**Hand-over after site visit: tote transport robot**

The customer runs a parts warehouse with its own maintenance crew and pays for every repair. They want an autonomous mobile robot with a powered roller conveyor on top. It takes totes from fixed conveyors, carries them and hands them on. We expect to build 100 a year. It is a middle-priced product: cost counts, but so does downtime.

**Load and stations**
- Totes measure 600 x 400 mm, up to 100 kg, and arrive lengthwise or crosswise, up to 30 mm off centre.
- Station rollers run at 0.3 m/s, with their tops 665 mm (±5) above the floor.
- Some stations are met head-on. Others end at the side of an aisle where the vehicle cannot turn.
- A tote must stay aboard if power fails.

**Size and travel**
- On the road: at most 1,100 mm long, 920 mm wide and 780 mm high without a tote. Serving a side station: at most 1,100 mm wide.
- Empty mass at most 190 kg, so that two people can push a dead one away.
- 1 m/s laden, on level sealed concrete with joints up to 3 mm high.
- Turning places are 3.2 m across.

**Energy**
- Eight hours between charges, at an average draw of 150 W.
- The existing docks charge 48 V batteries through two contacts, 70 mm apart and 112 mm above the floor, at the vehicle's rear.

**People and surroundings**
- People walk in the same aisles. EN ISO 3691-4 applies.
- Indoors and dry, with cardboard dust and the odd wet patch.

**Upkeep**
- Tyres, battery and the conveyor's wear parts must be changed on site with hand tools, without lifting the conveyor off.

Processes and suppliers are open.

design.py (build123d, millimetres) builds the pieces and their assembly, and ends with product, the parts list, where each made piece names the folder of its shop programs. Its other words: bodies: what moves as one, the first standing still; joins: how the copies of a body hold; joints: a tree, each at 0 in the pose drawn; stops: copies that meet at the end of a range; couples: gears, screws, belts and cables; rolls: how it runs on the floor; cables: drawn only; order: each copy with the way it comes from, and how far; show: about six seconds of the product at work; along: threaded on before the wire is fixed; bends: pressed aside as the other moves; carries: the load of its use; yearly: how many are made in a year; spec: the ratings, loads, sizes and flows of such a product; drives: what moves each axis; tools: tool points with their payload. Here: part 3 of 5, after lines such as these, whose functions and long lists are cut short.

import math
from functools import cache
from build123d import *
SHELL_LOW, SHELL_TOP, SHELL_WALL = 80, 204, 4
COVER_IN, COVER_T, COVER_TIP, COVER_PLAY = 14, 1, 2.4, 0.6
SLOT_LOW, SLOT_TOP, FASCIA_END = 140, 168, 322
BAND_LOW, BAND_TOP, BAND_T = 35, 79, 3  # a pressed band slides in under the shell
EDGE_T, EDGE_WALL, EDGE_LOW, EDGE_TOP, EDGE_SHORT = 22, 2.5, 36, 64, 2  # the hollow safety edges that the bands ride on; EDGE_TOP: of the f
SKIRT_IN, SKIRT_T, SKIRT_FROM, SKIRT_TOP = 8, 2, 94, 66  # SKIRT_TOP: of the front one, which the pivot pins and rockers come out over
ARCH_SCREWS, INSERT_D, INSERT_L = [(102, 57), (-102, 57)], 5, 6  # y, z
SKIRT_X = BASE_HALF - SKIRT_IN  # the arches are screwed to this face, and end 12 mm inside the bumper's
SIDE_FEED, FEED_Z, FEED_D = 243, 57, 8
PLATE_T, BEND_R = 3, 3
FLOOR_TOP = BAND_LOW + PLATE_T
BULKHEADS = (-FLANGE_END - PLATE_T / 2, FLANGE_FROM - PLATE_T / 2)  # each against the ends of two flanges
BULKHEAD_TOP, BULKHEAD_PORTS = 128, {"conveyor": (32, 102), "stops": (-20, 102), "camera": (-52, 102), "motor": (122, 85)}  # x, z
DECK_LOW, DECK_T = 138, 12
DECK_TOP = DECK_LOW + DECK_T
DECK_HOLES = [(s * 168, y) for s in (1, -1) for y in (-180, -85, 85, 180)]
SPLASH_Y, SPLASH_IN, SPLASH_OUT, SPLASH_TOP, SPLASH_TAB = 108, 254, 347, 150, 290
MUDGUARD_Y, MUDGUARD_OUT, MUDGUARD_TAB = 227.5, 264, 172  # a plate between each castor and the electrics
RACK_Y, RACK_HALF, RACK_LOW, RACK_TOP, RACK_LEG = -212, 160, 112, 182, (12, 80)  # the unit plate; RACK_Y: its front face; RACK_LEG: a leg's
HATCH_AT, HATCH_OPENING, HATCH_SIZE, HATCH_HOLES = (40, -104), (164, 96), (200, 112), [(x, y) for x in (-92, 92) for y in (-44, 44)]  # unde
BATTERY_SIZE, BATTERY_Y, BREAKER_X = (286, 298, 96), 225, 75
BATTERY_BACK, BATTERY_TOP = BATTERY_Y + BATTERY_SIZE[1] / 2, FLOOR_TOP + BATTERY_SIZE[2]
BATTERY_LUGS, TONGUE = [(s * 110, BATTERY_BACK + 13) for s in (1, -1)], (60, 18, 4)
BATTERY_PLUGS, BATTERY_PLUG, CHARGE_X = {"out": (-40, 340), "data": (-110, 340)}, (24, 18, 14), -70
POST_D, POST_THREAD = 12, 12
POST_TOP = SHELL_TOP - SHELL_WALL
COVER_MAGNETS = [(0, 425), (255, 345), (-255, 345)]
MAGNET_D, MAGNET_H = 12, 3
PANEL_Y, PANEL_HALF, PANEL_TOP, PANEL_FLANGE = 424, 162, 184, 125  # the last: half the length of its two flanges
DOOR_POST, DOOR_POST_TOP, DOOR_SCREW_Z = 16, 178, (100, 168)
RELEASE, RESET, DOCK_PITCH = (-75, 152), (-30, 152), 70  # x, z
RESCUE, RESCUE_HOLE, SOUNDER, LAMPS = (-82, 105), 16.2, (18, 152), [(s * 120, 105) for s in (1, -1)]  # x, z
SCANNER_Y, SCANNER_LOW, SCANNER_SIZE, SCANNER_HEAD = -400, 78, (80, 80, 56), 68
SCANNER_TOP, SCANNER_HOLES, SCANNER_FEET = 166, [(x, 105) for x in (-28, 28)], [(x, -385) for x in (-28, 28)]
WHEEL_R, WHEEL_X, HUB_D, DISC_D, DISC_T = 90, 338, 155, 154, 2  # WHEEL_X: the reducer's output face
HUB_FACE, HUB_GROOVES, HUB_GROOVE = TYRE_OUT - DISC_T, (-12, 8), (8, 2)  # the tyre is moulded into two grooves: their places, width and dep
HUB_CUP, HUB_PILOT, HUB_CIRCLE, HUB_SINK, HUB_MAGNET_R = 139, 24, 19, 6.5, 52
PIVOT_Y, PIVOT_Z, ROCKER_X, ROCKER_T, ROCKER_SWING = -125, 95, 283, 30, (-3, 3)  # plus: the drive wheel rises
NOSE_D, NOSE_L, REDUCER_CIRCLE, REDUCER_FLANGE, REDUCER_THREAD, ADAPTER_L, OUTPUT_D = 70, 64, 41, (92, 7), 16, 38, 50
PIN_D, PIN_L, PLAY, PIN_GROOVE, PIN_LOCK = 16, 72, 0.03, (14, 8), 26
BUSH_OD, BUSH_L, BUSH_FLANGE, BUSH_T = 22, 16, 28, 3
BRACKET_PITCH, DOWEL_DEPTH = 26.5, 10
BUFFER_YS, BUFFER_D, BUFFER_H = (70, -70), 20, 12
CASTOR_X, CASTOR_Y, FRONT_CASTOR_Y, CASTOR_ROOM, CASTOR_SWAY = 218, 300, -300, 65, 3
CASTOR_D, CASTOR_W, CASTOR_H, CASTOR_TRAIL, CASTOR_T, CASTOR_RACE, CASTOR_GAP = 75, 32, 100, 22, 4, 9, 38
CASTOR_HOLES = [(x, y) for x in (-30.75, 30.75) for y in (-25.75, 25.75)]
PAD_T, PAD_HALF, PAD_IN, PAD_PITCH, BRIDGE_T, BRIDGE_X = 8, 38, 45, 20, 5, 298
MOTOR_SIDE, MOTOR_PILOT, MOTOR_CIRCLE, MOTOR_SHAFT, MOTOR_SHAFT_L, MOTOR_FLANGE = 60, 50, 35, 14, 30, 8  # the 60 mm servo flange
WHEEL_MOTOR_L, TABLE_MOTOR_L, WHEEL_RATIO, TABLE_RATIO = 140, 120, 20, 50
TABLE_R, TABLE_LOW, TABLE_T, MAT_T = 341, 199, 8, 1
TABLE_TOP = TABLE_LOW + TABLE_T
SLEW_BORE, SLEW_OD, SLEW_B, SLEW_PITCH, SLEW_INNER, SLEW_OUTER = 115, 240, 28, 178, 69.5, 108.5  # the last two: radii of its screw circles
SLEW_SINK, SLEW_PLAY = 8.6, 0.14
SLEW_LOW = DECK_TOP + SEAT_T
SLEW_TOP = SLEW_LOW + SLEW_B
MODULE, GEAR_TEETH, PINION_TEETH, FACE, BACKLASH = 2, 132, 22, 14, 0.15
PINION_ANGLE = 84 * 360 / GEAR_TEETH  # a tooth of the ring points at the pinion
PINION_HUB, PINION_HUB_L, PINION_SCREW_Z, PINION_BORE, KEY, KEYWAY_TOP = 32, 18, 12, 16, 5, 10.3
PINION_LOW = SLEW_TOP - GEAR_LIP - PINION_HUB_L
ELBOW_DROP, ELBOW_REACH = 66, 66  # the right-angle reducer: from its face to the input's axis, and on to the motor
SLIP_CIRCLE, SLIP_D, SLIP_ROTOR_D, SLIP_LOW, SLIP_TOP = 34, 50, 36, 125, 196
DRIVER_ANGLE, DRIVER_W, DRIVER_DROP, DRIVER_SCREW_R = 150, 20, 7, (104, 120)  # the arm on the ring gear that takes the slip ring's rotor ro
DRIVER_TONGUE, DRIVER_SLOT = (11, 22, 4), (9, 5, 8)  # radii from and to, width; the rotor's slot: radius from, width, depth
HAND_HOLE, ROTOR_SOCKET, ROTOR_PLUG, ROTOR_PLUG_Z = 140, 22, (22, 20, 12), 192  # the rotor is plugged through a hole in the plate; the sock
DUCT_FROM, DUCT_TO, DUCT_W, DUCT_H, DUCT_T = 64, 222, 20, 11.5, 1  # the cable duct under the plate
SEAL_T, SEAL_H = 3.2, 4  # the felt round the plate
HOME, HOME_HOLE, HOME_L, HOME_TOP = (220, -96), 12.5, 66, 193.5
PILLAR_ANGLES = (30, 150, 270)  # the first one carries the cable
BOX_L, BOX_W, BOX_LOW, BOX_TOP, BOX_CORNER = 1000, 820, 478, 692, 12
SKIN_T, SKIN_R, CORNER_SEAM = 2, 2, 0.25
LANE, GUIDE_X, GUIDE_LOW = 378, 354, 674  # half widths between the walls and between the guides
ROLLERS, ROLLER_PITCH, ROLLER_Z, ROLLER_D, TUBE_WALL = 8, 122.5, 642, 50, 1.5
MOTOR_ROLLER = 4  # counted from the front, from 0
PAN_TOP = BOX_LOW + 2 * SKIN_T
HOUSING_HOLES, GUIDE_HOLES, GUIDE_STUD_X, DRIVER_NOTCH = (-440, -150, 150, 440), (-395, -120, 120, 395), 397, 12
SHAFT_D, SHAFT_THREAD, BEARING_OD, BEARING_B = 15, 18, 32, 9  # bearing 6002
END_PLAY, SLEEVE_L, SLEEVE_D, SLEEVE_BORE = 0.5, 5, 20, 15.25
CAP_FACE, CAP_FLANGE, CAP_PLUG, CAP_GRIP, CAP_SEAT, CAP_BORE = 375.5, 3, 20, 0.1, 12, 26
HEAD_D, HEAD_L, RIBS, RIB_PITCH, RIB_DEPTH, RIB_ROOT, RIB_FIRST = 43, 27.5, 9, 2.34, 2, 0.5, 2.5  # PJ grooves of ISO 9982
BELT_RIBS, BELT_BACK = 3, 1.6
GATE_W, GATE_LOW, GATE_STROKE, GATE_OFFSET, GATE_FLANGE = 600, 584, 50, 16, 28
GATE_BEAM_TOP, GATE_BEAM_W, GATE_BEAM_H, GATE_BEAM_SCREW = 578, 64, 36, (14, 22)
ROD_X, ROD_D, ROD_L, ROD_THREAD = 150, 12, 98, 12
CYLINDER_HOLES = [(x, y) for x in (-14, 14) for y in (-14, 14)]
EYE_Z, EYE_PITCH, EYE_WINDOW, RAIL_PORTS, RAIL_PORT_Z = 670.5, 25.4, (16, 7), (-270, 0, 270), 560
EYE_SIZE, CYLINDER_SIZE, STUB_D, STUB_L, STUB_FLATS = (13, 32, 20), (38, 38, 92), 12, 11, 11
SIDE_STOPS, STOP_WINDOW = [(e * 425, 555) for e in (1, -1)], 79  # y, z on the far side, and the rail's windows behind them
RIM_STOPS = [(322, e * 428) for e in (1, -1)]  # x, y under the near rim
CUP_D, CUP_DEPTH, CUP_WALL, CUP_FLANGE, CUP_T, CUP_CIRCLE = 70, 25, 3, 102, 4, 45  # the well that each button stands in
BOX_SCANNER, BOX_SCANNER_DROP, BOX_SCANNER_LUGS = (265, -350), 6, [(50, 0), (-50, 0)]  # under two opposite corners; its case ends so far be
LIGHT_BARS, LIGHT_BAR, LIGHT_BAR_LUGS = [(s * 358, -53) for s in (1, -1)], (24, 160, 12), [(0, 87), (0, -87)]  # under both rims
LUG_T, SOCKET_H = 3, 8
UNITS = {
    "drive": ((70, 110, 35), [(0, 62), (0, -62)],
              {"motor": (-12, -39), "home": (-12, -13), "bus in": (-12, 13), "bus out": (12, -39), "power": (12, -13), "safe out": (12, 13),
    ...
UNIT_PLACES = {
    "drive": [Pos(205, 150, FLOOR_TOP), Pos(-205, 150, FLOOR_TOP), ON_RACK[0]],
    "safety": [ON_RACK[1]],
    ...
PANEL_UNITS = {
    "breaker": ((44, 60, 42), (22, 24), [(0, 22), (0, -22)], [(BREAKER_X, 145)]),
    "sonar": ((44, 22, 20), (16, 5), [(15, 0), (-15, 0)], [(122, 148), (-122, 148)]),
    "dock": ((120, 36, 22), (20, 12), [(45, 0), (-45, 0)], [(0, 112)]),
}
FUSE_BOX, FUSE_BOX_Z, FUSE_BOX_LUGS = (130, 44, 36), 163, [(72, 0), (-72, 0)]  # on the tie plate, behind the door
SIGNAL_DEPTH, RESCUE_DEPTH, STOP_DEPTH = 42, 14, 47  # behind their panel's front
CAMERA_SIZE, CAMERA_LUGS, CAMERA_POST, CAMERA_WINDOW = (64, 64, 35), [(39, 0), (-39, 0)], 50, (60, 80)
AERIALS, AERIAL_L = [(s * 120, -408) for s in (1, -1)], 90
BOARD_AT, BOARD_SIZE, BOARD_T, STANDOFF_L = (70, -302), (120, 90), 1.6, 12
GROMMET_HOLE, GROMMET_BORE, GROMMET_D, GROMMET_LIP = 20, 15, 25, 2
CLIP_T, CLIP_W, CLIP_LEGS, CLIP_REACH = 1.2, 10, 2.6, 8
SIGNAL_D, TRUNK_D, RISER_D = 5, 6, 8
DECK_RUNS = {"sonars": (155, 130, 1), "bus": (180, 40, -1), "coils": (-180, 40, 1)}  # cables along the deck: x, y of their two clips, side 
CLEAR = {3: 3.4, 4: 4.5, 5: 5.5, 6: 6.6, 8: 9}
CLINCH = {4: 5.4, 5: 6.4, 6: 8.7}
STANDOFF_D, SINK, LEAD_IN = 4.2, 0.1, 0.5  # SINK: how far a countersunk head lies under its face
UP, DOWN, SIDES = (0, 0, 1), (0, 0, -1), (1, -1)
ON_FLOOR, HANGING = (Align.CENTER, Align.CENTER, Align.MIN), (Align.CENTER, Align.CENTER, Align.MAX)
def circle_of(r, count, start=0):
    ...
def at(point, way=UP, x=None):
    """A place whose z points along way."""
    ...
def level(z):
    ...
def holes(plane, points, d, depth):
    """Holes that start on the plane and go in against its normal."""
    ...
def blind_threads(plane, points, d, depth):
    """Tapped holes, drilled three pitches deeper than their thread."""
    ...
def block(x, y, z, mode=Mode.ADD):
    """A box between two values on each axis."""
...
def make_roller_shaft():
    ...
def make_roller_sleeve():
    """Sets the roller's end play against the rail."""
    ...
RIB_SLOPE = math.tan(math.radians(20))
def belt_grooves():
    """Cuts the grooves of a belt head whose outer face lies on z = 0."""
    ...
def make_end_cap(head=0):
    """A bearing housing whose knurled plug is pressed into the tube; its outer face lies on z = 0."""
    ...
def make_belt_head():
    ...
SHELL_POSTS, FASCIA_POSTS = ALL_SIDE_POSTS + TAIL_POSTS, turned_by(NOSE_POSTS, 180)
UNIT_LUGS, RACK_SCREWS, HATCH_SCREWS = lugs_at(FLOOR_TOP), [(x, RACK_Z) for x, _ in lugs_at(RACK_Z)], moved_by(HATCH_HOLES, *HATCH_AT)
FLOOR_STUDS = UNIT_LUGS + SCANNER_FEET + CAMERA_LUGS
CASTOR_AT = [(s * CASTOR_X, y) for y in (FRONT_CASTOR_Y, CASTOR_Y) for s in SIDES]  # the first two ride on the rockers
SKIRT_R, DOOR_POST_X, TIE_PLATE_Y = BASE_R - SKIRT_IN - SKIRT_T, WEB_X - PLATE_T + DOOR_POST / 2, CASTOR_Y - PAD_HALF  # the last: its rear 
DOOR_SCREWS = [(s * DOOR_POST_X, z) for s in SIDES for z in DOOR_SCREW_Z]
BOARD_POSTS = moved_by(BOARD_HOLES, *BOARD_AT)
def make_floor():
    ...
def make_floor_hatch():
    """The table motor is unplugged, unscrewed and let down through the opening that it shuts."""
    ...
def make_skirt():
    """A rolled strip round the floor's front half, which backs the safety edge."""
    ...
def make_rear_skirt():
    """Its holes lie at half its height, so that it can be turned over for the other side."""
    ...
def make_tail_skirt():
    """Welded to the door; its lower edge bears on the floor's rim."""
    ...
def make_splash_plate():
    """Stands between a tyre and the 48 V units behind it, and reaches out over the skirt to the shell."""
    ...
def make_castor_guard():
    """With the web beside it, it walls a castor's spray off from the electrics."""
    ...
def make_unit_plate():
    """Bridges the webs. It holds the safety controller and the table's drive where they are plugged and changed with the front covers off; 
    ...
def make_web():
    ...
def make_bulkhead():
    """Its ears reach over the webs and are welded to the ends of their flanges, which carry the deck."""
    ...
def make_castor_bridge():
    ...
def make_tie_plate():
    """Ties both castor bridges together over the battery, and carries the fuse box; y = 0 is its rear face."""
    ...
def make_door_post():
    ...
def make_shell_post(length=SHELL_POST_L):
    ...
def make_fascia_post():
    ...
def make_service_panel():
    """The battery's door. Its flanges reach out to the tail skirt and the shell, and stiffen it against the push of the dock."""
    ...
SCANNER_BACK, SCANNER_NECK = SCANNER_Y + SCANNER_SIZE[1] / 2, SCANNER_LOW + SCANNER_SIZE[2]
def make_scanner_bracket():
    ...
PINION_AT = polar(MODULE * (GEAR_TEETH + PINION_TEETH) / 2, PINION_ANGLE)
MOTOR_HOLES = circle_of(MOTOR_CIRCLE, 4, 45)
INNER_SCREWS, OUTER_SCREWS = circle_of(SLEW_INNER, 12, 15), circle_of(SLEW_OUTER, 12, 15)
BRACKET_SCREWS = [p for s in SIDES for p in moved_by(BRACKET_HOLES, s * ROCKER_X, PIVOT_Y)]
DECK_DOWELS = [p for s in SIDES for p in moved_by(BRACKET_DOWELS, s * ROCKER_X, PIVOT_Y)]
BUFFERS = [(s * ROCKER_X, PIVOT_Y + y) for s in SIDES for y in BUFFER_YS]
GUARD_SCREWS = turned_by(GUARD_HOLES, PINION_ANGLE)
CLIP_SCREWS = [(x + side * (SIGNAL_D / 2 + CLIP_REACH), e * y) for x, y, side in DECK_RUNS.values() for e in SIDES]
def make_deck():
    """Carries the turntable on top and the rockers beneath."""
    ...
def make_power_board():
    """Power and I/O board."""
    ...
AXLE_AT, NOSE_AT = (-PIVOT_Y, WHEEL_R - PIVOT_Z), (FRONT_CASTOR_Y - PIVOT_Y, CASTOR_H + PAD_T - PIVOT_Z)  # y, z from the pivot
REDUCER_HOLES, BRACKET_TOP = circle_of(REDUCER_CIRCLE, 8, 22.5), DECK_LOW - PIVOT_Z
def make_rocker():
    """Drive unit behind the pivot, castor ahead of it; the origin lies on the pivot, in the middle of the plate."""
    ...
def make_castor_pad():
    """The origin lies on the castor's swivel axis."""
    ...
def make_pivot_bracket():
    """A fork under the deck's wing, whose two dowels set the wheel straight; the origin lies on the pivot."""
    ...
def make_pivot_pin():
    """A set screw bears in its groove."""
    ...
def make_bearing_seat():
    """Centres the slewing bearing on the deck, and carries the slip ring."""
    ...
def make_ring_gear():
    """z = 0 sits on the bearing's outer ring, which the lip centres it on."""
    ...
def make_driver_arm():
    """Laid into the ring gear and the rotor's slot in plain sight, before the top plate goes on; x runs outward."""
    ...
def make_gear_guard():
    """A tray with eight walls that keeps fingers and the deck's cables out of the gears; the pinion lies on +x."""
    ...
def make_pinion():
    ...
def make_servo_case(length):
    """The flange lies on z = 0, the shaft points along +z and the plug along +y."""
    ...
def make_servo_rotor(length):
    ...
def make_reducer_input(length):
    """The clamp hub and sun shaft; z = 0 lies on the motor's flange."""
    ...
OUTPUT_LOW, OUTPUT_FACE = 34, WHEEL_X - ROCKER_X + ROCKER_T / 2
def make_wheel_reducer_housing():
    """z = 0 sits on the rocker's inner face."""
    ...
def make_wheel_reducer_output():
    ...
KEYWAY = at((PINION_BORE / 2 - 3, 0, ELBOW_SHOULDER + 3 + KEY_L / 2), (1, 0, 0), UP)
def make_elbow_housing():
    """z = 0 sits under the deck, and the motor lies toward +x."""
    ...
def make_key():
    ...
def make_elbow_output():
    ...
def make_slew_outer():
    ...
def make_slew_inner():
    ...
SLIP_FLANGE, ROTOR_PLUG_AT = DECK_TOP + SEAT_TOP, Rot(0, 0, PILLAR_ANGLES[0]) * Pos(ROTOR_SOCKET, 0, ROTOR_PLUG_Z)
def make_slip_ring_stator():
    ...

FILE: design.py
def make_slip_ring_rotor():
    """It floats on its own bearings: the driver arm only turns it, by a radial slot."""
    with BuildPart() as rotor:
        rod(SLIP_ROTOR_D, SLIP_LOW + 20.1, SLIP_TOP)
        rod(SLIP_ROTOR_D + 6, SLIP_LOW + 20.1, SLIP_LOW + 25.9)
        with Locations(Rot(0, 0, DRIVER_ANGLE)):
            block((DRIVER_SLOT[0], SLIP_ROTOR_D), (-DRIVER_SLOT[1] / 2, DRIVER_SLOT[1] / 2), (SLIP_TOP - DRIVER_SLOT[2], SLIP_TOP), Mode.SUBTRACT)
        with Locations(ROTOR_PLUG_AT):  # socket
            Box(ROTOR_SOCKET / 2, *ROTOR_PLUG[1:], align=(Align.MAX, Align.CENTER, Align.CENTER))
    return rotor.part


def make_slip_ring_plug():
    """Keyed and latched, it ends both cables of the conveyor, so that the top lifts off with its harness; its pins are left out"""
    with BuildPart() as plug:
        Box(*ROTOR_PLUG, align=(Align.MIN, Align.CENTER, Align.CENTER))
        fillet(plug.edges().filter_by(Axis.X), 2)
    return plug.part


def make_castor_plate():
    """The plate's top lies on z = 0, on the swivel axis."""
    floor = -2 * CASTOR_T - CASTOR_RACE
    with BuildPart() as plate:
        with BuildSketch():
            RectangleRounded(77, 67, 6)
        extrude(amount=-CASTOR_T)
        holes(level(0), CASTOR_HOLES, 8.2, CASTOR_T)
        rod(46, -CASTOR_T - CASTOR_RACE / 2 + 0.1, -CASTOR_T)  # upper ball race
        rod(10, floor - 0.2, -CASTOR_T)  # king pin
        rod(15, floor - 2.6, floor - 0.2)
    return plate.part


CASTOR_AXLE = (CASTOR_TRAIL, CASTOR_D / 2 - CASTOR_H)  # y, z


def make_castor_fork():
    top, leg = -CASTOR_T - CASTOR_RACE, (CASTOR_GAP + CASTOR_T) / 2
    with BuildPart() as fork:
        section = [(-leg, -CASTOR_H), (-leg, top - CASTOR_T / 2), (leg, top - CASTOR_T / 2), (leg, -CASTOR_H)]
        extrude(folded(Plane.XZ, section, CASTOR_T, 1.5 * CASTOR_T), amount=CASTOR_D, both=True)
        side = [(-25, 0), (-25, top - CASTOR_RACE), (CASTOR_TRAIL - 5, CASTOR_AXLE[1] - 12), (CASTOR_TRAIL + 14, CASTOR_AXLE[1] - 8), (25, top), (25, 0)]
        extrude(outline(Plane.YZ, side), amount=CASTOR_D, both=True, mode=Mode.INTERSECT)
        rod(50, top, top + CASTOR_RACE / 2)  # lower ball race
        rod(10.2, top - CASTOR_T, 0, Mode.SUBTRACT)
        with Locations(Plane.YZ), Locations(CASTOR_AXLE):  # axle bolt
            Cylinder(4, 2 * leg + 12)
    return fork.part


def make_castor_wheel():
    with BuildPart() as wheel:
        rod(CASTOR_D, -CASTOR_W / 2, CASTOR_W / 2)
        fillet(rims(wheel, CASTOR_D), 4)
        for s in SIDES:
            holes(Plane((0, 0, s * CASTOR_W / 2), z_dir=(0, 0, s)), [(0, 0)], 50, 7.5)
        rod(18, 0.2 - CASTOR_GAP / 2, CASTOR_GAP / 2 - 0.2)
        rod(8.2, -CASTOR_GAP, CASTOR_GAP, Mode.SUBTRACT)
    return wheel.part


def make_bush():
    with BuildPart() as bush:
        rod(BUSH_FLANGE, 0, BUSH_T)
        rod(BUSH_OD, BUSH_T - BUSH_L, 0)
        rod(PIN_D, -BUSH_L, BUSH_T, Mode.SUBTRACT)
    return bush.part


def make_buffer():
    with BuildPart() as buffer:
        Cone(0.42 * BUFFER_D, BUFFER_D / 2, BUFFER_H, align=HANGING)
        rod(6, 0, 10)
    return buffer.part


def make_motor_roller_tube():
    with BuildPart() as tube:
        rod(HEAD_D, -HEAD_L, 0)
        belt_grooves()
        rod(ROLLER_D, -2 * CAP_FACE, -HEAD_L)
        rod(SHAFT_D + 0.1, -2 * CAP_FACE, 0, Mode.SUBTRACT)
        rod(TUBE_BORE, -2 * CAP_FACE + CAP_PLUG, -HEAD_L - CAP_PLUG, Mode.SUBTRACT)
    return tube.part


def make_motor_roller_stator():
    """The fixed shaft, with the motor, its brake and its planetary gear."""
    with BuildPart() as stator:
        rod(STUB_D, -LANE - STUB_L, -LANE)
        prism(STUB_FLATS / 2, 6, -LANE - STUB_L, -LANE, Mode.INTERSECT)
        rod(SHAFT_D, -LANE, LANE)
        rod(TUBE_BORE - 2, CAP_PLUG + END_PLAY - CAP_FACE, -120)
        blind_threads(level(LANE), [(0, 0)], 8, SHAFT_THREAD)
    return stator.part


def make_belt():
    """Lies on two heads along y; z = 0 is the middle of its first rib."""
    rim, tip = HEAD_D / 2 + 0.2, HEAD_D / 2 - RIB_DEPTH + 0.4
    half = lambda r: RIB_ROOT / 2 + (r - HEAD_D / 2 + RIB_DEPTH) * RIB_SLOPE
    ribs = [(r, s * half(r) - k * RIB_PITCH) for k in range(BELT_RIBS) for r, s in ((rim, 1), (tip, 1), (tip, -1), (rim, -1))]
    section = outline(Plane.XZ, [(rim + BELT_BACK, ribs[0][1]), *ribs, (rim + BELT_BACK, ribs[-1][1])])
    with BuildPart() as belt:
        extrude(section, amount=ROLLER_PITCH, dir=(0, 1, 0))
        revolve(section.rotate(Axis.Z, 180), Axis.Z, 180)
        add(belt.part.rotate(Axis((0, ROLLER_PITCH / 2, 0), UP), 180))
    return belt.part


CYLINDER_TOP = GATE_BEAM_TOP - SKIN_T
PISTON_LOW = 10 - CYLINDER_SIZE[2]


def make_cylinder_case():
    """z = 0 sits under the gate beam."""
    with BuildPart() as case:
        Box(*CYLINDER_SIZE, align=HANGING)
        fillet(case.edges().filter_by(Axis.Z), 3)
        blind_threads(level(0), CYLINDER_HOLES, 4, 10)
        rod(ROD_D + 0.1, PISTON_LOW, 0, Mode.SUBTRACT)
        rod(20.1, PISTON_LOW, PISTON_LOW + 12 + GATE_STROKE, Mode.SUBTRACT)
    return case.part


def make_cylinder_rod():
    with BuildPart() as piston:
        rod(20, PISTON_LOW, PISTON_LOW + 12)
        rod(ROD_D, PISTON_LOW, GATE_LOW - CYLINDER_TOP)
        blind_threads(level(GATE_LOW - CYLINDER_TOP), [(0, 0)], 6, ROD_THREAD)
    return piston.part


# ======== Bought electrics

def make_unit(name):
    """A case with sockets on top."""
    size, lugs, sockets = UNITS[name]
    with BuildPart() as unit:
        add(make_case(size, lugs))
        with Locations(level(size[2])), Locations(*sockets.values()):
            Box(12, 12, SOCKET_H, align=ON_FLOOR)
    return unit.part


def make_case(size, lugs):
    """A case that stands on z = 0, with its lugs."""
    with BuildPart() as case:
        Box(*size, align=ON_FLOOR)
        fillet(case.edges().filter_by(Axis.Z), 3)
        with Locations(*lugs):
            Box(16, 16, LUG_T, align=ON_FLOOR)
        holes(level(LUG_T), lugs, CLEAR[4], LUG_T)
    return case.part


def make_floor_camera():
    with BuildPart() as camera:
        add(make_case(CAMERA_SIZE, CAMERA_LUGS))
        rod(30, -3, 0)  # lens and ring light
        block((-26, -14), (-CAMERA_SIZE[1] / 2 - SOCKET_H, 0), (18, 30))  # socket
    return camera.part


def make_fuse_box():
    """Its lid faces the door, and the cables leave by its ends."""
    with BuildPart() as box:
        add(make_case(FUSE_BOX, FUSE_BOX_LUGS))
        with Locations((0, 0, FUSE_BOX[2] / 2)), GridLocations(0, 20, 1, 2):
            Box(FUSE_BOX[0] + 2 * SOCKET_H, 11, 28)  # sockets
    return box.part


def make_panel_unit(name):
    """z = 0 sits on the service panel, and the nose passes through it."""
    size, nose, threads, _ = PANEL_UNITS[name]
    with BuildPart() as unit:
        Box(*size, align=HANGING)
        fillet(unit.edges().filter_by(Axis.Z), 3)
        rod(nose[0], 0, nose[1])
        blind_threads(level(0), threads, 4, 8)
        if name == "dock":
            with Locations(level(-size[2])), GridLocations(DOCK_PITCH, 0, 2, 1):
                Box(36, 24, 3, align=HANGING)  # contact pads
    return unit.part


DOCK_Z = PANEL_UNITS["dock"][3][0][1]


def make_battery():
    """Slides in on the floor from the rear; its tongue goes under the bulkhead, and two screws hold its lugs."""
    front = BATTERY_BACK - BATTERY_SIZE[1]
    with BuildPart() as battery:
        with Locations((0, BATTERY_Y, FLOOR_TOP)):
            Box(*BATTERY_SIZE, align=ON_FLOOR)
        fillet(battery.edges().filter_by(Axis.Z), 6)
        block((-TONGUE[0] / 2, TONGUE[0] / 2), (front - TONGUE[1], front), (FLOOR_TOP, FLOOR_TOP + TONGUE[2]))
        with Locations(level(FLOOR_TOP)), Locations(*BATTERY_LUGS):
            Box(26, 26, LUG_T, align=ON_FLOOR)
        holes(level(FLOOR_TOP + LUG_T), BATTERY_LUGS, CLEAR[6] + 0.4, LUG_T)
        with Locations(level(BATTERY_TOP)), Locations(*BATTERY_PLUGS.values()):
            Box(*BATTERY_PLUG, align=ON_FLOOR)
        with Locations(at((CHARGE_X, BATTERY_BACK, DOCK_Z), (0, 1, 0), (1, 0, 0))):
            Box(*BATTERY_PLUG, align=ON_FLOOR)
        block((-60, 60), (BATTERY_BACK, BATTERY_BACK + 38), (66, 78))  # handle
        block((-50, 50), (BATTERY_BACK, BATTERY_BACK + 28), (66, 78), Mode.SUBTRACT)
    return battery.part


def make_scanner():
    with BuildPart() as scanner:
        with Locations((0, SCANNER_Y, SCANNER_LOW)):
            Box(*SCANNER_SIZE, align=ON_FLOOR)
            fillet(scanner.edges().filter_by(Axis.Z), 5)
            Cylinder(SCANNER_HEAD / 2, SCANNER_TOP - SCANNER_LOW, align=ON_FLOOR)
        blind_threads(Plane((0, SCANNER_BACK, 0), (-1, 0, 0), (0, 1, 0)), SCANNER_HOLES, 5, 10)
    return scanner.part


def make_box_scanner():
    """Goes up through the pan, and z = 0 sits under it; its head hangs below all else on the conveyor."""
    with BuildPart() as scanner:
        with Locations((0, 0, BOX_SCANNER_DROP)):
            Box(*SCANNER_SIZE, align=HANGING)
            fillet(scanner.edges().filter_by(Axis.Z), 5)
            Cylinder(SCANNER_HEAD / 2, SCANNER_TOP - SCANNER_NECK, align=ON_FLOOR)
        Box(2 * BOX_SCANNER_LUGS[0][0] + 12, 20, LUG_T, align=ON_FLOOR)
        holes(level(LUG_T), BOX_SCANNER_LUGS, CLEAR[4], LUG_T)
    return scanner.part


def make_light_bar():
    with BuildPart() as bar:
        add(make_case(LIGHT_BAR, LIGHT_BAR_LUGS))
        rod(FEED_D, -SOCKET_H, 0)  # its lead's sleeve, which passes the pan
    return bar.part


def make_signal(nose):
    """A lamp or sounder for a 22 mm hole; the collar sits on the panel's front, at z = 0."""
    with BuildPart() as signal:
        rod(27, 0, 12)
        fillet(signal.edges().sort_by(Axis.Z)[-1], nose)
        rod(29, 0, 3)
        rod(22, -SIGNAL_DEPTH, 0)
    return signal.part


def make_rescue_socket():
    """Goes through the panel from behind; z = 0 is the panel's front."""
    with BuildPart() as inlet:
        rod(16, -SKIN_T, 9.5)
        rod(19, -SKIN_T - 2.5, -SKIN_T)
        rod(12, -RESCUE_DEPTH, -SKIN_T)
        rod(13, 1, 9.5, Mode.SUBTRACT)
        with GridLocations(6, 0, 2, 1):
            rod(2.4, 1, 8)  # pins
    return inlet.part


def make_rescue_nut():
    with BuildPart() as nut:
        prism(9, 6, 0, 2)
        rod(16, 0, 2, Mode.SUBTRACT)
    return nut.part


def make_aerial():
    with BuildPart() as aerial:
        rod(20, 0, 16)
        rod(10, 0, AERIAL_L)
        fillet(aerial.edges().sort_by(Axis.Z)[-1], 4)
        blind_threads(Plane((0, 0, 0), z_dir=DOWN), [(0, 0)], 4, 11)
    return aerial.part


def make_home_sensor():
    with BuildPart() as sensor:
        rod(12, -HOME_L, 0)
    return sensor.part


def make_photo_eye():
    """x = 0 sits on the rail, and it looks along +x."""
    with BuildPart() as eye:
        Box(*EYE_SIZE, align=(Align.MAX, Align.CENTER, Align.CENTER))
        fillet(eye.edges().filter_by(Axis.X), 2)
        holes(Plane.YZ, [(s * EYE_PITCH / 2, 0) for s in SIDES], 3.2, EYE_SIZE[0])
    return eye.part


def make_stop_body():
    """The collar sits on the panel's front, at z = 0."""
    with BuildPart() as body:
        rod(29.5, 0, 11)
        rod(22, -13, 0)
        rod(18.3, 5, 11, Mode.SUBTRACT)
    return body.part


def make_stop_head():
    with BuildPart() as head:
        rod(40, 20, 39)
        fillet(head.edges().sort_by(Axis.Z)[-1], 9.5)
        rod(18.2, 10, 20)
    return head.part


def make_stop_nut():
    with BuildPart() as nut:
        rod(29, -SKIN_T - 6, -SKIN_T)
        holes(level(-SKIN_T), circle_of(14.5, 12), 3, 6)
        holes(level(-SKIN_T), [(0, 0)], 22, 6)
    return nut.part


def make_stop_contacts():
    with BuildPart() as contacts:
        block((-14.75, 14.75), (-14.75, 14.75), (-19, -13))
        for s in SIDES:
            block((s * 0.15, s * 9.85), (-19, 19), (-47, -19))
    return contacts.part


def make_reset_barrel():
    """The bezel sits on the panel's front, at z = 0."""
    with BuildPart() as barrel:
        rod(29.5, 0, 11)
        chamfer(barrel.edges().sort_by(Axis.Z)[-1], 2.2)
        rod(22, -18, 0)
        rod(22.8, 1, 11, Mode.SUBTRACT)
        block((-1.5, 1.5), (9.8, 12.2), (-1.6, 0))  # key
    return barrel.part


def make_reset_cap():
    with BuildPart() as cap:
        rod(22.5, 5.2, 11)
        fillet(cap.edges().sort_by(Axis.Z)[-1], 0.8)
    return cap.part


def make_reset_nut():
    with BuildPart() as nut:
        rod(28, -SKIN_T - 5, -SKIN_T)
        holes(level(-SKIN_T), circle_of(14, 12), 2, 5)
        holes(level(-SKIN_T), [(0, 0)], 22.1, 5)
    return nut.part


def make_reset_contacts():
    terminals = [(-10, s * 14) for s in SIDES]
    with BuildPart() as contacts:
        with BuildSketch(level(-14)):
            RectangleRounded(30, 40, 2)
        extrude(amount=-10)
        holes(level(-14), [(0, 0)], 22.1, 4)
        block((-14.8, -5.2), (-19, 19), (-52, -24))
        holes(level(-48), terminals, 6.6, 4)
        with Locations(level(-49)), Locations(*terminals):
            Cylinder(2.8, 2.4)
            Box(6, 0.8, 1.2, align=HANGING, mode=Mode.SUBTRACT)
    return contacts.part


def make_release_head():
    """The key switch's bezel sits on the panel's front, at z = 0."""
    with BuildPart() as head:
        rod(30, 0, 9)
        chamfer(head.edges().sort_by(Axis.Z)[-1], 1.5)
        rod(22, -16, 0)
        rod(19.3, 2, 9, Mode.SUBTRACT)
        rod(16, -16, -2, Mode.SUBTRACT)
        block((-1.5, 1.5), (10.3, 12.7), (-1.6, 0))  # key
    return head.part


def make_release_lock():
    with BuildPart() as lock:
        rod(19, 2, 10.5)
        chamfer(lock.edges().sort_by(Axis.Z)[-1], 0.6)
        block((-1, 1), (-4, 4), (4, 10.5), Mode.SUBTRACT)
    return lock.part


def make_release_contacts():
    with BuildPart() as contacts:
        block((-15, 15), (-17, 17), (-20, -12))
        holes(level(-12), [(0, 0)], 22.1, 4)
        for s in SIDES:
            block((s * 5.1, s * 14.9), (-20, 20), (-45, -20))
    return contacts.part

@cache
def make_clip(d):
    """A P-clip, closed; the cable runs along y above x = 0, and the screw is at +x."""
    with BuildPart() as clip:
        with BuildSketch(Plane.XZ):
            Rectangle(d / 2 + CLIP_REACH + CLIP_W / 2, CLIP_LEGS, align=Align.MIN)
            with Locations((0, d / 2 + CLIP_T)):
                Circle(d / 2 + CLIP_T)
                Circle(d / 2, mode=Mode.SUBTRACT)
        extrude(amount=CLIP_W / 2, both=True)
        fillet(clip.edges().filter_by(Axis.Z).group_by(Axis.X)[-1], 4)
        holes(level(CLIP_LEGS), [(d / 2 + CLIP_REACH, 0)], 4.4, CLIP_LEGS)
    return clip.part


def make_grommet():
    """The panel lies between z = 0 and z = -3."""
    with BuildPart() as grommet:
        rod(GROMMET_D, 0, GROMMET_LIP)
        rod(GROMMET_D, -PLATE_T - GROMMET_LIP, -PLATE_T)
        fillet(rims(grommet, GROMMET_D), 0.8)
        rod(GROMMET_HOLE, -PLATE_T, 0)
        rod(GROMMET_BORE, -PLATE_T - GROMMET_LIP, GROMMET_LIP, Mode.SUBTRACT)
    return grommet.part


# ======== Standard parts

# For each thread: cap head, button head, hexagon key, nut across flats
FASTENER = {3: (5.5, 5.7, 2.5, 5.5), 4: (7, 7.6, 3, 7), 5: (8.5, 9.5, 4, 8), 6: (10, 10.5, 5, 10), 8: (13, 14, 6, 13), 12: (18, 21, 10, 18)}


@cache
def make_cap_screw(d, length):
    with BuildPart() as screw:
        rod(d, -length, 0)
        rod(FASTENER[d][0], 0, d)
        prism(FASTENER[d][2] / 2, 6, 0.45 * d, d, Mode.SUBTRACT)
    return screw.part


@cache
def make_button_screw(d, length):
    rim, top = FASTENER[d][1] / 2, 0.55 * d
    with BuildPart() as screw:
        revolve(outline(Plane.XZ, [(0, 0), (rim, 0), (0.9 * rim, 0.4 * top), (0.4 * rim, top), (0, top)]), Axis.Z)
        rod(d, -length, 0)
        prism(0.3 * d, 6, 0.4 * top, top, Mode.SUBTRACT)
    return screw.part


@cache
def make_flat_screw(d, length):
    with BuildPart() as screw:
        Cone(d / 2, 1.12 * d, 0.62 * d, align=HANGING)
        rod(d, -length, 0)
        prism(0.3 * d, 6, -0.44 * d, 0, Mode.SUBTRACT)
    return screw.part


def make_hexagon_screw(d, length):
    with BuildPart() as screw:
        prism(FASTENER[d][3] / 2, 6, 0, 0.7 * d)
        rod(d, -length, 0)
    return screw.part


@cache
def make_flange_bolt(d, length):
    with BuildPart() as bolt:
        prism(FASTENER[d][3] / 2, 6, 0, d)
        rod(2.25 * d, 0, 0.2 * d)
        rod(d, -length, 0)
    return bolt.part


def make_set_screw(d, length):
    with BuildPart() as screw:
        rod(d, -length, 0)
        prism(d / 4, 6, -length / 3, 0, Mode.SUBTRACT)
    return screw.part


@cache
def make_nut(d, height, insert=0):
    with BuildPart() as nut:
        prism(FASTENER[d][3] / 2, 6, 0, height)
        rod(1.4 * d, 0, height + insert)
        rod(d, 0, height + insert, Mode.SUBTRACT)
    return nut.part


@cache
def make_clinch_nut(d):
    across, height = {4: (7.9, 2), 5: (8.7, 2), 6: (11, 4)}[d]
    with BuildPart() as nut:
        rod(across, 0, height)
        rod(CLINCH[d], -0.9, 0)
        rod(d, -0.9, height, Mode.SUBTRACT)
    return nut.part


VISOR_L, VISOR_STUD = POST_TOP - SLOT_LOW, 8


def make_visor_post():
    """Clamps the fascia, and props the shell over the scanner's slot."""
    with BuildPart() as post:
        prism(FASTENER[4][3] / 2, 6, 0, VISOR_L)
        rod(4, -VISOR_STUD, 0)
        blind_threads(level(VISOR_L), [(0, 0)], 4, VISOR_STUD)
    return post.part


def make_camera_post():
    with BuildPart() as post:
        prism(FASTENER[4][3] / 2, 6, 0, CAMERA_POST)
        blind_threads(level(CAMERA_POST), [(0, 0)], 4, POST_THREAD)
        blind_threads(Plane((0, 0, 0), z_dir=DOWN), [(0, 0)], 4, POST_THREAD)
    return post.part


def make_insert():
    with BuildPart() as insert:
        rod(INSERT_D, -INSERT_L, 0)
        rod(4, -INSERT_L, 0, Mode.SUBTRACT)
    return insert.part


@cache
def make_round(d, length, bore=0):
    """A dowel, stud, standoff, magnet or bearing ring, standing on z = 0."""
    with BuildPart() as part:
        rod(d, 0, length)
        if bore:
            rod(bore, 0, length, Mode.SUBTRACT)
    return part.part


# ======== Places

FRONT = Rot(0, 0, 180)
ENDS = [Pos(0, 0, 0), FRONT]  # rear and front; +x and -x


def on(points, z, way=UP):
    return [at((x, y, z), way) for x, y in points]


def within(places, points, z=0, flip=False):
    """The same pattern in each of the places."""
    return [place * at((x, y, z), DOWN if flip else UP) for place in places for x, y in points]


def on_sides(points, x, sides=SIDES, inward=False):
    """Places on the planes at plus and minus x, from (y, z)."""
    return [at((s * x, y, z), (-s if inward else s, 0, 0)) for s in sides for y, z in points]


def on_panel(y, x, z, outward=True):
    return at((x, y, z), (0, 1 if outward else -1, 0), (1, 0, 0))


AXIS = [(0, 0)]
HANDS = ("left", "right")  # as the robot drives: +x is its left
PIVOTS = [Pos(s * ROCKER_X, PIVOT_Y, PIVOT_Z) for s in SIDES]
FORKS = [pivot * end for pivot, end in zip(PIVOTS, ENDS)]
AXLES = [at((s * (ROCKER_X - ROCKER_T / 2), 0, WHEEL_R), (s, 0, 0), (0, 0, -s)) for s in SIDES]
WHEELS = [axle * Pos(0, 0, OUTPUT_FACE) for axle in AXLES]
WHEEL_MOTORS = [axle * Pos(0, 0, -ADAPTER_L) for axle in AXLES]
CASTORS = [Pos(x, y, CASTOR_H) for x, y in CASTOR_AT]
ELBOW = Pos(*PINION_AT, DECK_LOW)
PINION_TURN = Rot(0, 0, PINION_ANGLE + 180 + 180 / PINION_TEETH)
PINION = Pos(*PINION_AT, PINION_LOW) * PINION_TURN
TABLE_MOTOR = ELBOW * at((ELBOW_REACH, 0, -ELBOW_DROP), (-1, 0, 0), UP)
ROLLS = [at((0, y, ROLLER_Z), (1, 0, 0), DOWN) for y in ROLLER_YS]
IDLERS = [place for k, place in enumerate(ROLLS) if k != MOTOR_ROLLER]
ROLLER_ENDS = [place * end for place in IDLERS for end in (Pos(0, 0, 0), Rot(180, 0, 0))]
GATES = [end * Pos(0, ROD_Y, 0) for end in ENDS]
CUPS = [*[at((x, y, PAN_TOP), DOWN, (1, 0, 0)) for x, y in RIM_STOPS], *[at((SKIN_T - BOX_W / 2, y, z), (-1, 0, 0), UP) for y, z in SIDE_STOPS]]
RESET_AT, RELEASE_AT = [on_panel(PANEL_Y, *place) * Rot(0, 0, 90) for place in (RESET, RELEASE)]
STOPS = [cup * Pos(0, 0, -CUP_DEPTH) for cup in CUPS]
LAMPS_AT, SOUNDER_AT, RESCUE_AT = [on_panel(PANEL_Y, *place) for place in LAMPS], on_panel(PANEL_Y, *SOUNDER), on_panel(PANEL_Y, *RESCUE)
FUSE_BOX_AT, CAMERA_AT = on_panel(TIE_PLATE_Y, 0, FUSE_BOX_Z), Pos(0, 0, FLOOR_TOP + CAMERA_POST)
DUCT = Location((0, 0, TABLE_LOW), (0, 0, PILLAR_ANGLES[0]))
ON_ITS_BACK = Rot(180, 0, 0)
DECK_CLIPS = [at((x, e * y, DECK_TOP), UP, (side, 0, 0)) for x, y, side in DECK_RUNS.values() for e in SIDES]
PANEL_PLACES = {name: [on_panel(PANEL_Y, x, z, False) if name == "dock" else on_panel(PANEL_Y - SKIN_T, x, z) for x, z in unit[3]] for name, unit in PANEL_UNITS.items()}
GROMMETS = [*[at((x, BULKHEADS[0] + PLATE_T / 2, z), (0, 1, 0)) for x, z in BULKHEAD_PORTS.values()], Pos(*RISER, PAN_TOP + PLATE_T),
            *[at((-LANE, y, RAIL_PORT_Z), (1, 0, 0)) for y in RAIL_PORTS]]
GUIDE_STUDS = [(s * GUIDE_STUD_X, y) for s in SIDES for y in GUIDE_HOLES]


def both_sides(low):
    """A rear strip as drawn, and turned over onto the -x side."""
    return [Pos(0, 0, 0), Pos(0, 0, low + BAND_TOP) * Rot(0, 180, 0)]


def strip_ends(x, inward=False):
    return on_sides(STEP_SCREWS, x, [1], inward) + on_sides(STRIP_SCREWS, x, [-1], inward)


if __name__ == "__main__":
    web, bulkhead, bridge, splash_plate, door_post = make_web(), make_bulkhead(), make_castor_bridge(), make_splash_plate(), make_door_post()
    rear_skirt, rear_edge, rear_band, camera_post = make_rear_skirt(), make_rear_edge(), make_rear_band(), make_camera_post()
    arch, top_cover, shell_post, fascia_post, visor_post = make_arch(), make_top_cover(), make_shell_post(), make_fascia_post(), make_visor_post()
    rocker, pad, bracket, pin, bush, buffer = make_rocker(), make_castor_pad(), make_pivot_bracket(), make_pivot_pin(), make_bush(), make_buffer()
    reducer, output, reducer_input = make_wheel_reducer_housing(), make_wheel_reducer_output(), make_reducer_input(ADAPTER_L + OUTPUT_LOW - 0.5)
    motor, rotor, hub, tyre, disc = make_servo_case(WHEEL_MOTOR_L), make_servo_rotor(WHEEL_MOTOR_L), make_wheel_hub(), make_tyre(), make_wheel_disc()
    castor_plate, castor_fork, castor_wheel = make_castor_plate(), make_castor_fork(), make_castor_wheel()
    pillar, cross_beam, deck_strip, gate_strip = make_pillar(), make_cross_beam(), make_deck_strip(), make_gate_strip()
    tube, shaft, sleeve, end_cap, belt_head, belt = make_roller_tube(), make_roller_shaft(), make_roller_sleeve(), make_end_cap(), make_belt_head(), make_belt()
    gate_beam, gate, gate_rod, liner, cylinder, piston = make_gate_beam(), make_gate(), make_gate_rod(), make_gate_liner(), make_cylinder_case(), make_cylinder_rod()
    drive, contactor, sonar, aerial, eye, grommet = make_unit("drive"), make_unit("contactor"), make_panel_unit("sonar"), make_aerial(), make_photo_eye(), make_grommet()
    stop_body, stop_head, stop_nut, stop_contacts = make_stop_body(), make_stop_head(), make_stop_nut(), make_stop_contacts()
    castor_guard, end_panel, stop_well, box_scanner, light_bar, lamp = make_castor_guard(), make_end_panel(), make_stop_well(), make_box_scanner(), make_light_bar(), make_signal(6)

    assembly = Compound(children=[
        Pos(0, 0, 0) * make_floor(),  # Floor-1
        FRONT * make_skirt(),  # Skirt-1
        *[place * rear_skirt for place in both_sides(BAND_LOW)],  # Rear skirt
        *[end * web for end in ENDS],  # Web
        *[Pos(0, y, 0) * bulkhead for y in BULKHEADS],  # Bulkhead
        *[Pos(0, CASTOR_Y, 0) * end * bridge for end in ENDS],  # Castor bridge
        Pos(0, TIE_PLATE_Y, 0) * make_tie_plate(),  # Tie plate-1
        *[Pos(0, SPLASH_Y + PLATE_T / 2, 0) * end * splash_plate for end in ENDS],  # Splash plate
        *[Pos(0, e * MUDGUARD_Y, 0) * end * castor_guard for end in ENDS for e in SIDES],  # Castor guard
        Pos(0, RACK_Y, 0) * make_unit_plate(),  # Unit plate-1
        *[Pos(s * DOOR_POST_X, PANEL_Y - SKIN_T - DOOR_POST / 2, FLOOR_TOP) * door_post for s in SIDES],  # Door post
        *[place * make_clinch_nut(6) for place in on(DECK_HOLES, DECK_LOW - PLATE_T, DOWN)],  # Deck nut
        *[place * make_clinch_nut(6) for place in on(BATTERY_LUGS, BAND_LOW, DOWN)],  # Battery nut
        *[place * make_clinch_nut(4) for place in on(HATCH_SCREWS, FLOOR_TOP)],  # Hatch nut
        Pos(*HATCH_AT, BAND_LOW - SKIN_T) * make_floor_hatch(),  # Floor hatch-1
        *[place * make_button_screw(4, 8) for place in on(HATCH_SCREWS, BAND_LOW - SKIN_T, DOWN)],  # Hatch screw
        *[place * make_round(STANDOFF_D, STANDOFF_L, 3) for place in on(BOARD_POSTS, BAND_LOW)],  # Standoff
        *[place * make_round(4, 12) for place in on(FLOOR_STUDS, BAND_LOW)],  # Floor stud
        *[place * grommet for place in GROMMETS],  # Grommet
        *[end * Pos(SKIRT_X, 0, 0) * arch for end in ENDS],  # Arch
        *[place * make_insert() for place in on_sides(ARCH_SCREWS, SKIRT_X, inward=True)],  # Arch insert
        *[place * make_button_screw(4, 8) for place in on_sides(ARCH_SCREWS, SKIRT_X - SKIRT_T, inward=True)],  # Arch screw
        FRONT * make_front_edge(),  # Front safety edge-1
        *[place * rear_edge for place in both_sides(EDGE_LOW)],  # Rear safety edge
        FRONT * make_front_band(),  # Front band-1
        *[place * rear_band for place in both_sides(BAND_LOW)],  # Rear band
        FRONT * make_light_strip(1),  # Right light strip-1
        FRONT * make_light_strip(-1),  # Left light strip-1
        FRONT * make_right_lens(),  # Right lens-1
        FRONT * make_left_lens(),  # Left lens-1
        *[place * shell_post for place in on(SHELL_POSTS, FLOOR_TOP)],  # Shell post
        *[place * fascia_post for place in on(FASCIA_POSTS, FLOOR_TOP)],  # Fascia post
        *[place * make_button_screw(4, 12) for place in on(SHELL_POSTS + FASCIA_POSTS + AERIALS, BAND_LOW, DOWN)],  # Floor screw
        FRONT * make_fascia(),  # Fascia-1
        *[place * visor_post for place in on(FASCIA_POSTS, SLOT_LOW)],  # Visor post
        FRONT * make_front_shell(),  # Front shell-1
        Pos(0, 0, 0) * make_rear_shell(),  # Rear shell-1
        *[place * make_flat_screw(4, 12) for place in on(SHELL_POSTS, SHELL_TOP - COVER_T - SINK)],  # Shell screw
        *[place * make_round(MAGNET_D, MAGNET_H) for place in within(ENDS, COVER_MAGNETS, SHELL_TOP - COVER_T - MAGNET_H)],  # Cover magnet
        *[end * Pos(0, 0, SHELL_TOP - COVER_T) * top_cover for end in ENDS],  # Top cover

        *[place * drive for place in UNIT_PLACES["drive"]],  # Servo drive
        UNIT_PLACES["safety"][0] * make_unit("safety"),  # Safety controller-1
        *[place * contactor for place in UNIT_PLACES["contactor"]],  # Contactor
        UNIT_PLACES["converter"][0] * make_unit("converter"),  # Converter-1
        UNIT_PLACES["computer"][0] * make_unit("computer"),  # Computer-1
        *[place * camera_post for place in on(CAMERA_LUGS, FLOOR_TOP)],  # Camera post
        CAMERA_AT * make_floor_camera(),  # Floor camera-1
        FUSE_BOX_AT * make_fuse_box(),  # Fuse box-1
        *[place * make_button_screw(4, 8) for place in within([CAMERA_AT], CAMERA_LUGS, LUG_T) + within([FUSE_BOX_AT], FUSE_BOX_LUGS, LUG_T)],  # Unit screw
        *[on_panel(RACK_Y - LUG_T, x, z, False) * make_button_screw(4, 8) for x, z in RACK_SCREWS],  # Unit plate screw
        *[place * make_nut(4, 3.2, 1.8) for place in on(UNIT_LUGS, FLOOR_TOP + LUG_T)],  # Unit nut
        Pos(*BOARD_AT, BAND_LOW + STANDOFF_L) * make_power_board(),  # Power board-1
        *[place * make_cap_screw(3, 8) for place in on(BOARD_POSTS, BAND_LOW + STANDOFF_L + BOARD_T)],  # Board screw
        *[place * aerial for place in on(AERIALS, FLOOR_TOP)],  # Aerial
        Pos(0, 0, 0) * make_scanner_bracket(),  # Scanner bracket-1
        *[place * make_nut(4, 3.2, 1.8) for place in on(SCANNER_FEET, FLOOR_TOP + PLATE_T)],  # Foot nut
        Pos(0, 0, 0) * make_scanner(),  # Safety scanner-1
        *[on_panel(SCANNER_BACK + PLATE_T, x, z) * make_button_screw(5, 10) for x, z in SCANNER_HOLES],  # Scanner screw
        Pos(0, 0, 0) * make_service_panel(),  # Service panel-1
        Pos(0, 0, 0) * make_tail_skirt(),  # Tail skirt-1
        Pos(0, 0, 0) * make_tail_edge(),  # Tail safety edge-1
        Pos(0, 0, 0) * make_tail_band(),  # Tail band-1
        *[on_panel(PANEL_Y, x, z) * make_button_screw(5, 12) for x, z in DOOR_SCREWS],  # Door screw
        PANEL_PLACES["breaker"][0] * make_panel_unit("breaker"),  # Main breaker-1
        *[place * sonar for place in PANEL_PLACES["sonar"]],  # Sonar
        PANEL_PLACES["dock"][0] * make_panel_unit("dock"),  # Dock contacts-1
        *[place * make_button_screw(4, 8) for name, unit in PANEL_UNITS.items() for place in within(PANEL_PLACES[name], unit[2], SKIN_T)],  # Panel screw
        *[place * stop_body for place in STOPS],  # Emergency stop body
        *[place * stop_head for place in STOPS],  # Emergency stop head
        *[place * Pos(0, 0, SKIN_T - CUP_WALL) * stop_nut for place in STOPS],  # Emergency stop nut
        *[place * stop_contacts for place in STOPS],  # Emergency stop contacts
        RESET_AT * make_reset_barrel(),  # Reset button barrel-1
        RESET_AT * make_reset_cap(),  # Reset button cap-1
        RESET_AT * make_reset_nut(),  # Reset button nut-1
        RESET_AT * make_reset_contacts(),  # Reset button contacts-1
        RELEASE_AT * make_release_head(),  # Brake release head-1
        RELEASE_AT * make_release_lock(),  # Brake release lock-1
        RELEASE_AT * make_reset_nut(),  # Brake release nut-1
        RELEASE_AT * make_release_contacts(),  # Brake release contacts-1
        RESCUE_AT * make_rescue_socket(),  # Rescue socket-1
        RESCUE_AT * make_rescue_nut(),  # Rescue socket nut-1
        *[place * lamp for place in LAMPS_AT],  # Warning lamp
        *[place * make_reset_nut() for place in LAMPS_AT],  # Warning lamp nut
        SOUNDER_AT * make_signal(1),  # Sounder-1
        SOUNDER_AT * make_reset_nut(),  # Sounder nut-1
        Pos(0, 0, 0) * make_battery(),  # Battery-1
        *[place * make_button_screw(6, 10) for place in on(BATTERY_LUGS, FLOOR_TOP + LUG_T)],  # Battery screw

        Pos(0, 0, DECK_LOW) * make_deck(),  # Deck-1
        *[place * make_cap_screw(6, 20) for place in on(DECK_HOLES, DECK_TOP)],  # Deck screw
        *[place * bracket for place in FORKS],  # Pivot bracket
        *[place * make_round(6, 16) for place in on(DECK_DOWELS, DECK_LOW - DOWEL_DEPTH)],  # Bracket dowel
        *[place * make_cap_screw(8, 25) for place in on(BRACKET_SCREWS, DECK_TOP)],  # Bracket screw
        *[place * buffer for place in on(BUFFERS, DECK_LOW)],  # Buffer
        *[place * Rot(0, 90, 0) * pin for place in FORKS],  # Pivot pin
        *[place * make_set_screw(6, 10) for place in within(FORKS, [(-PIN_LOCK, 0)], -PIN_GROOVE[0] / 2 - 10, flip=True)],  # Pin set screw
        *[place * rocker for place in PIVOTS],  # Rocker
        *[place * at((s * ROCKER_T / 2, 0, 0), (s, 0, 0)) * bush for place in PIVOTS for s in SIDES],  # Pivot bush
        *[place * end * pad for place, end in zip(CASTORS, ENDS)],  # Castor pad
        *[place * make_cap_screw(8, 20) for place in within(PIVOTS, [(0, NOSE_AT[0] + s * PAD_PITCH) for s in SIDES], NOSE_AT[1] - PAD_T, flip=True)],  # Pad screw
        *[place * castor_plate for place in CASTORS],  # Castor plate
        *[place * castor_fork for place in CASTORS],  # Castor fork
        *[place * at((0, *CASTOR_AXLE), (1, 0, 0)) * castor_wheel for place in CASTORS],  # Castor wheel
        *[place * make_button_screw(8, 25) for place in within(CASTORS, CASTOR_HOLES, -CASTOR_T, flip=True)],  # Castor screw
        *[place * make_nut(8, 6.8, 2.4) for place in within(CASTORS[:2], CASTOR_HOLES, PAD_T) + within(CASTORS[2:], CASTOR_HOLES, BRIDGE_T)],  # Castor nut
        *[place * reducer for place in AXLES],  # Wheel reducer housing
        *[place * output for place in AXLES],  # Wheel reducer output
        *[place * reducer_input for place in WHEEL_MOTORS],  # Wheel reducer input
        *[place * make_cap_screw(5, 20) for place in within(AXLES, REDUCER_HOLES, -REDUCER_FLANGE[1], flip=True)],  # Reducer screw
        *[place * motor for place in WHEEL_MOTORS],  # Wheel motor
        *[place * rotor for place in WHEEL_MOTORS],  # Wheel motor rotor
        *[place * make_cap_screw(5, 16) for place in within([*WHEEL_MOTORS, TABLE_MOTOR], MOTOR_HOLES, -MOTOR_FLANGE, flip=True)],  # Motor screw
        *[place * hub for place in WHEELS],  # Wheel hub
        *[place * tyre for place in WHEELS],  # Tyre
        *[place * make_cap_screw(6, 25) for place in within(WHEELS, circle_of(HUB_CIRCLE, 6), HUB_FACE - HUB_SINK)],  # Hub screw
        *[place * make_round(MAGNET_D, MAGNET_H) for place in within(WHEELS, circle_of(HUB_MAGNET_R, 3), HUB_FACE - MAGNET_H)],  # Hub magnet
        *[place * Pos(0, 0, HUB_FACE) * disc for place in WHEELS],  # Wheel disc

        ELBOW * make_elbow_housing(),  # Table reducer housing-1
        ELBOW * PINION_TURN * make_elbow_output(),  # Table reducer output-1
        TABLE_MOTOR * make_reducer_input(ELBOW_REACH - 11.5),  # Table reducer input-1
        *[place * make_flat_screw(5, 20) for place in within([ELBOW], MOTOR_HOLES, DECK_T - SINK)],  # Table reducer screw
        TABLE_MOTOR * make_servo_case(TABLE_MOTOR_L),  # Table motor-1
        TABLE_MOTOR * make_servo_rotor(TABLE_MOTOR_L),  # Table motor rotor-1
        Location((0, 0, DECK_TOP), (0, 0, PINION_ANGLE)) * make_gear_guard(),  # Gear guard-1
        *[place * make_button_screw(4, 8) for place in on(GUARD_SCREWS, DECK_TOP + SKIN_T)],  # Guard screw
        *[place * make_clip(SIGNAL_D) for place in DECK_CLIPS],  # Deck clip
        *[place * make_button_screw(4, 8) for place in on(CLIP_SCREWS, DECK_TOP + CLIP_LEGS)],  # Clip screw
        ELBOW * PINION_TURN * KEYWAY * make_key(),  # Pinion key-1
        PINION * make_pinion(),  # Pinion-1
        PINION * at((PINION_HUB / 2, 0, PINION_SCREW_Z), (1, 0, 0)) * make_set_screw(5, 6),  # Pinion set screw-1
        Pos(0, 0, DECK_TOP) * make_bearing_seat(),  # Bearing seat-1
        Pos(0, 0, SLEW_LOW) * make_slew_inner(),  # Slewing bearing inner ring-1
        Pos(0, 0, SLEW_LOW) * make_slew_outer(),  # Slewing bearing outer ring-1
        *[place * make_cap_screw(8, 35) for place in on(INNER_SCREWS, DECK_LOW, DOWN)],  # Inner ring screw
        *[place * make_cap_screw(8, 35) for place in on(OUTER_SCREWS, SLEW_LOW + SLEW_SINK, DOWN)],  # Outer ring screw
        Pos(0, 0, SLEW_TOP) * make_ring_gear(),  # Ring gear-1
        *[place * make_round(6, 16) for place in on(PLATE_DOWELS, TABLE_LOW - DOWEL_DEPTH)],  # Dowel
        Pos(0, 0, 0) * make_slip_ring_stator(),  # Slip ring stator-1
        Pos(0, 0, 0) * make_slip_ring_rotor(),  # Slip ring rotor-1
        *[place * make_button_screw(4, 12) for place in on(circle_of(SLIP_CIRCLE, 4), SLIP_FLANGE + LUG_T)],  # Slip ring screw
        ROTOR_PLUG_AT * make_slip_ring_plug(),  # Slip ring plug-1
        Location((0, 0, TABLE_LOW - DRIVER_DROP), (0, 0, DRIVER_ANGLE)) * make_driver_arm(),  # Driver arm-1
        *[place * make_button_screw(4, 8) for place in on(DRIVER_SCREWS, TABLE_LOW - DRIVER_DROP + SKIN_T)],  # Arm screw
        Pos(*HOME, HOME_TOP) * make_home_sensor(),  # Home sensor-1
        *[place * make_nut(12, 6) for place in on([HOME], DECK_TOP) + on([HOME], DECK_LOW, DOWN)],  # Sensor nut
        Pos(0, 0, TABLE_LOW) * make_top_plate(),  # Top plate-1
        at((*HOME, TABLE_LOW), DOWN) * make_hexagon_screw(5, 6),  # Home flag-1

        *[place * make_flat_screw(8, 20) for place in on(circle_of(SLEW_OUTER, 6), TABLE_TOP - SINK)],  # Plate screw
        DUCT * make_cable_duct(),  # Cable duct-1
        *[place * make_button_screw(4, 8) for place in on(DUCT_SCREWS, TABLE_LOW - DUCT_T, DOWN)],  # Duct screw
        Pos(0, 0, SHELL_TOP - SEAL_H) * make_plate_seal(),  # Plate seal-1
        *[place * make_round(MAGNET_D, MAGNET_H) for place in on(MAT_MAGNETS, TABLE_TOP - MAGNET_H)],  # Plate magnet
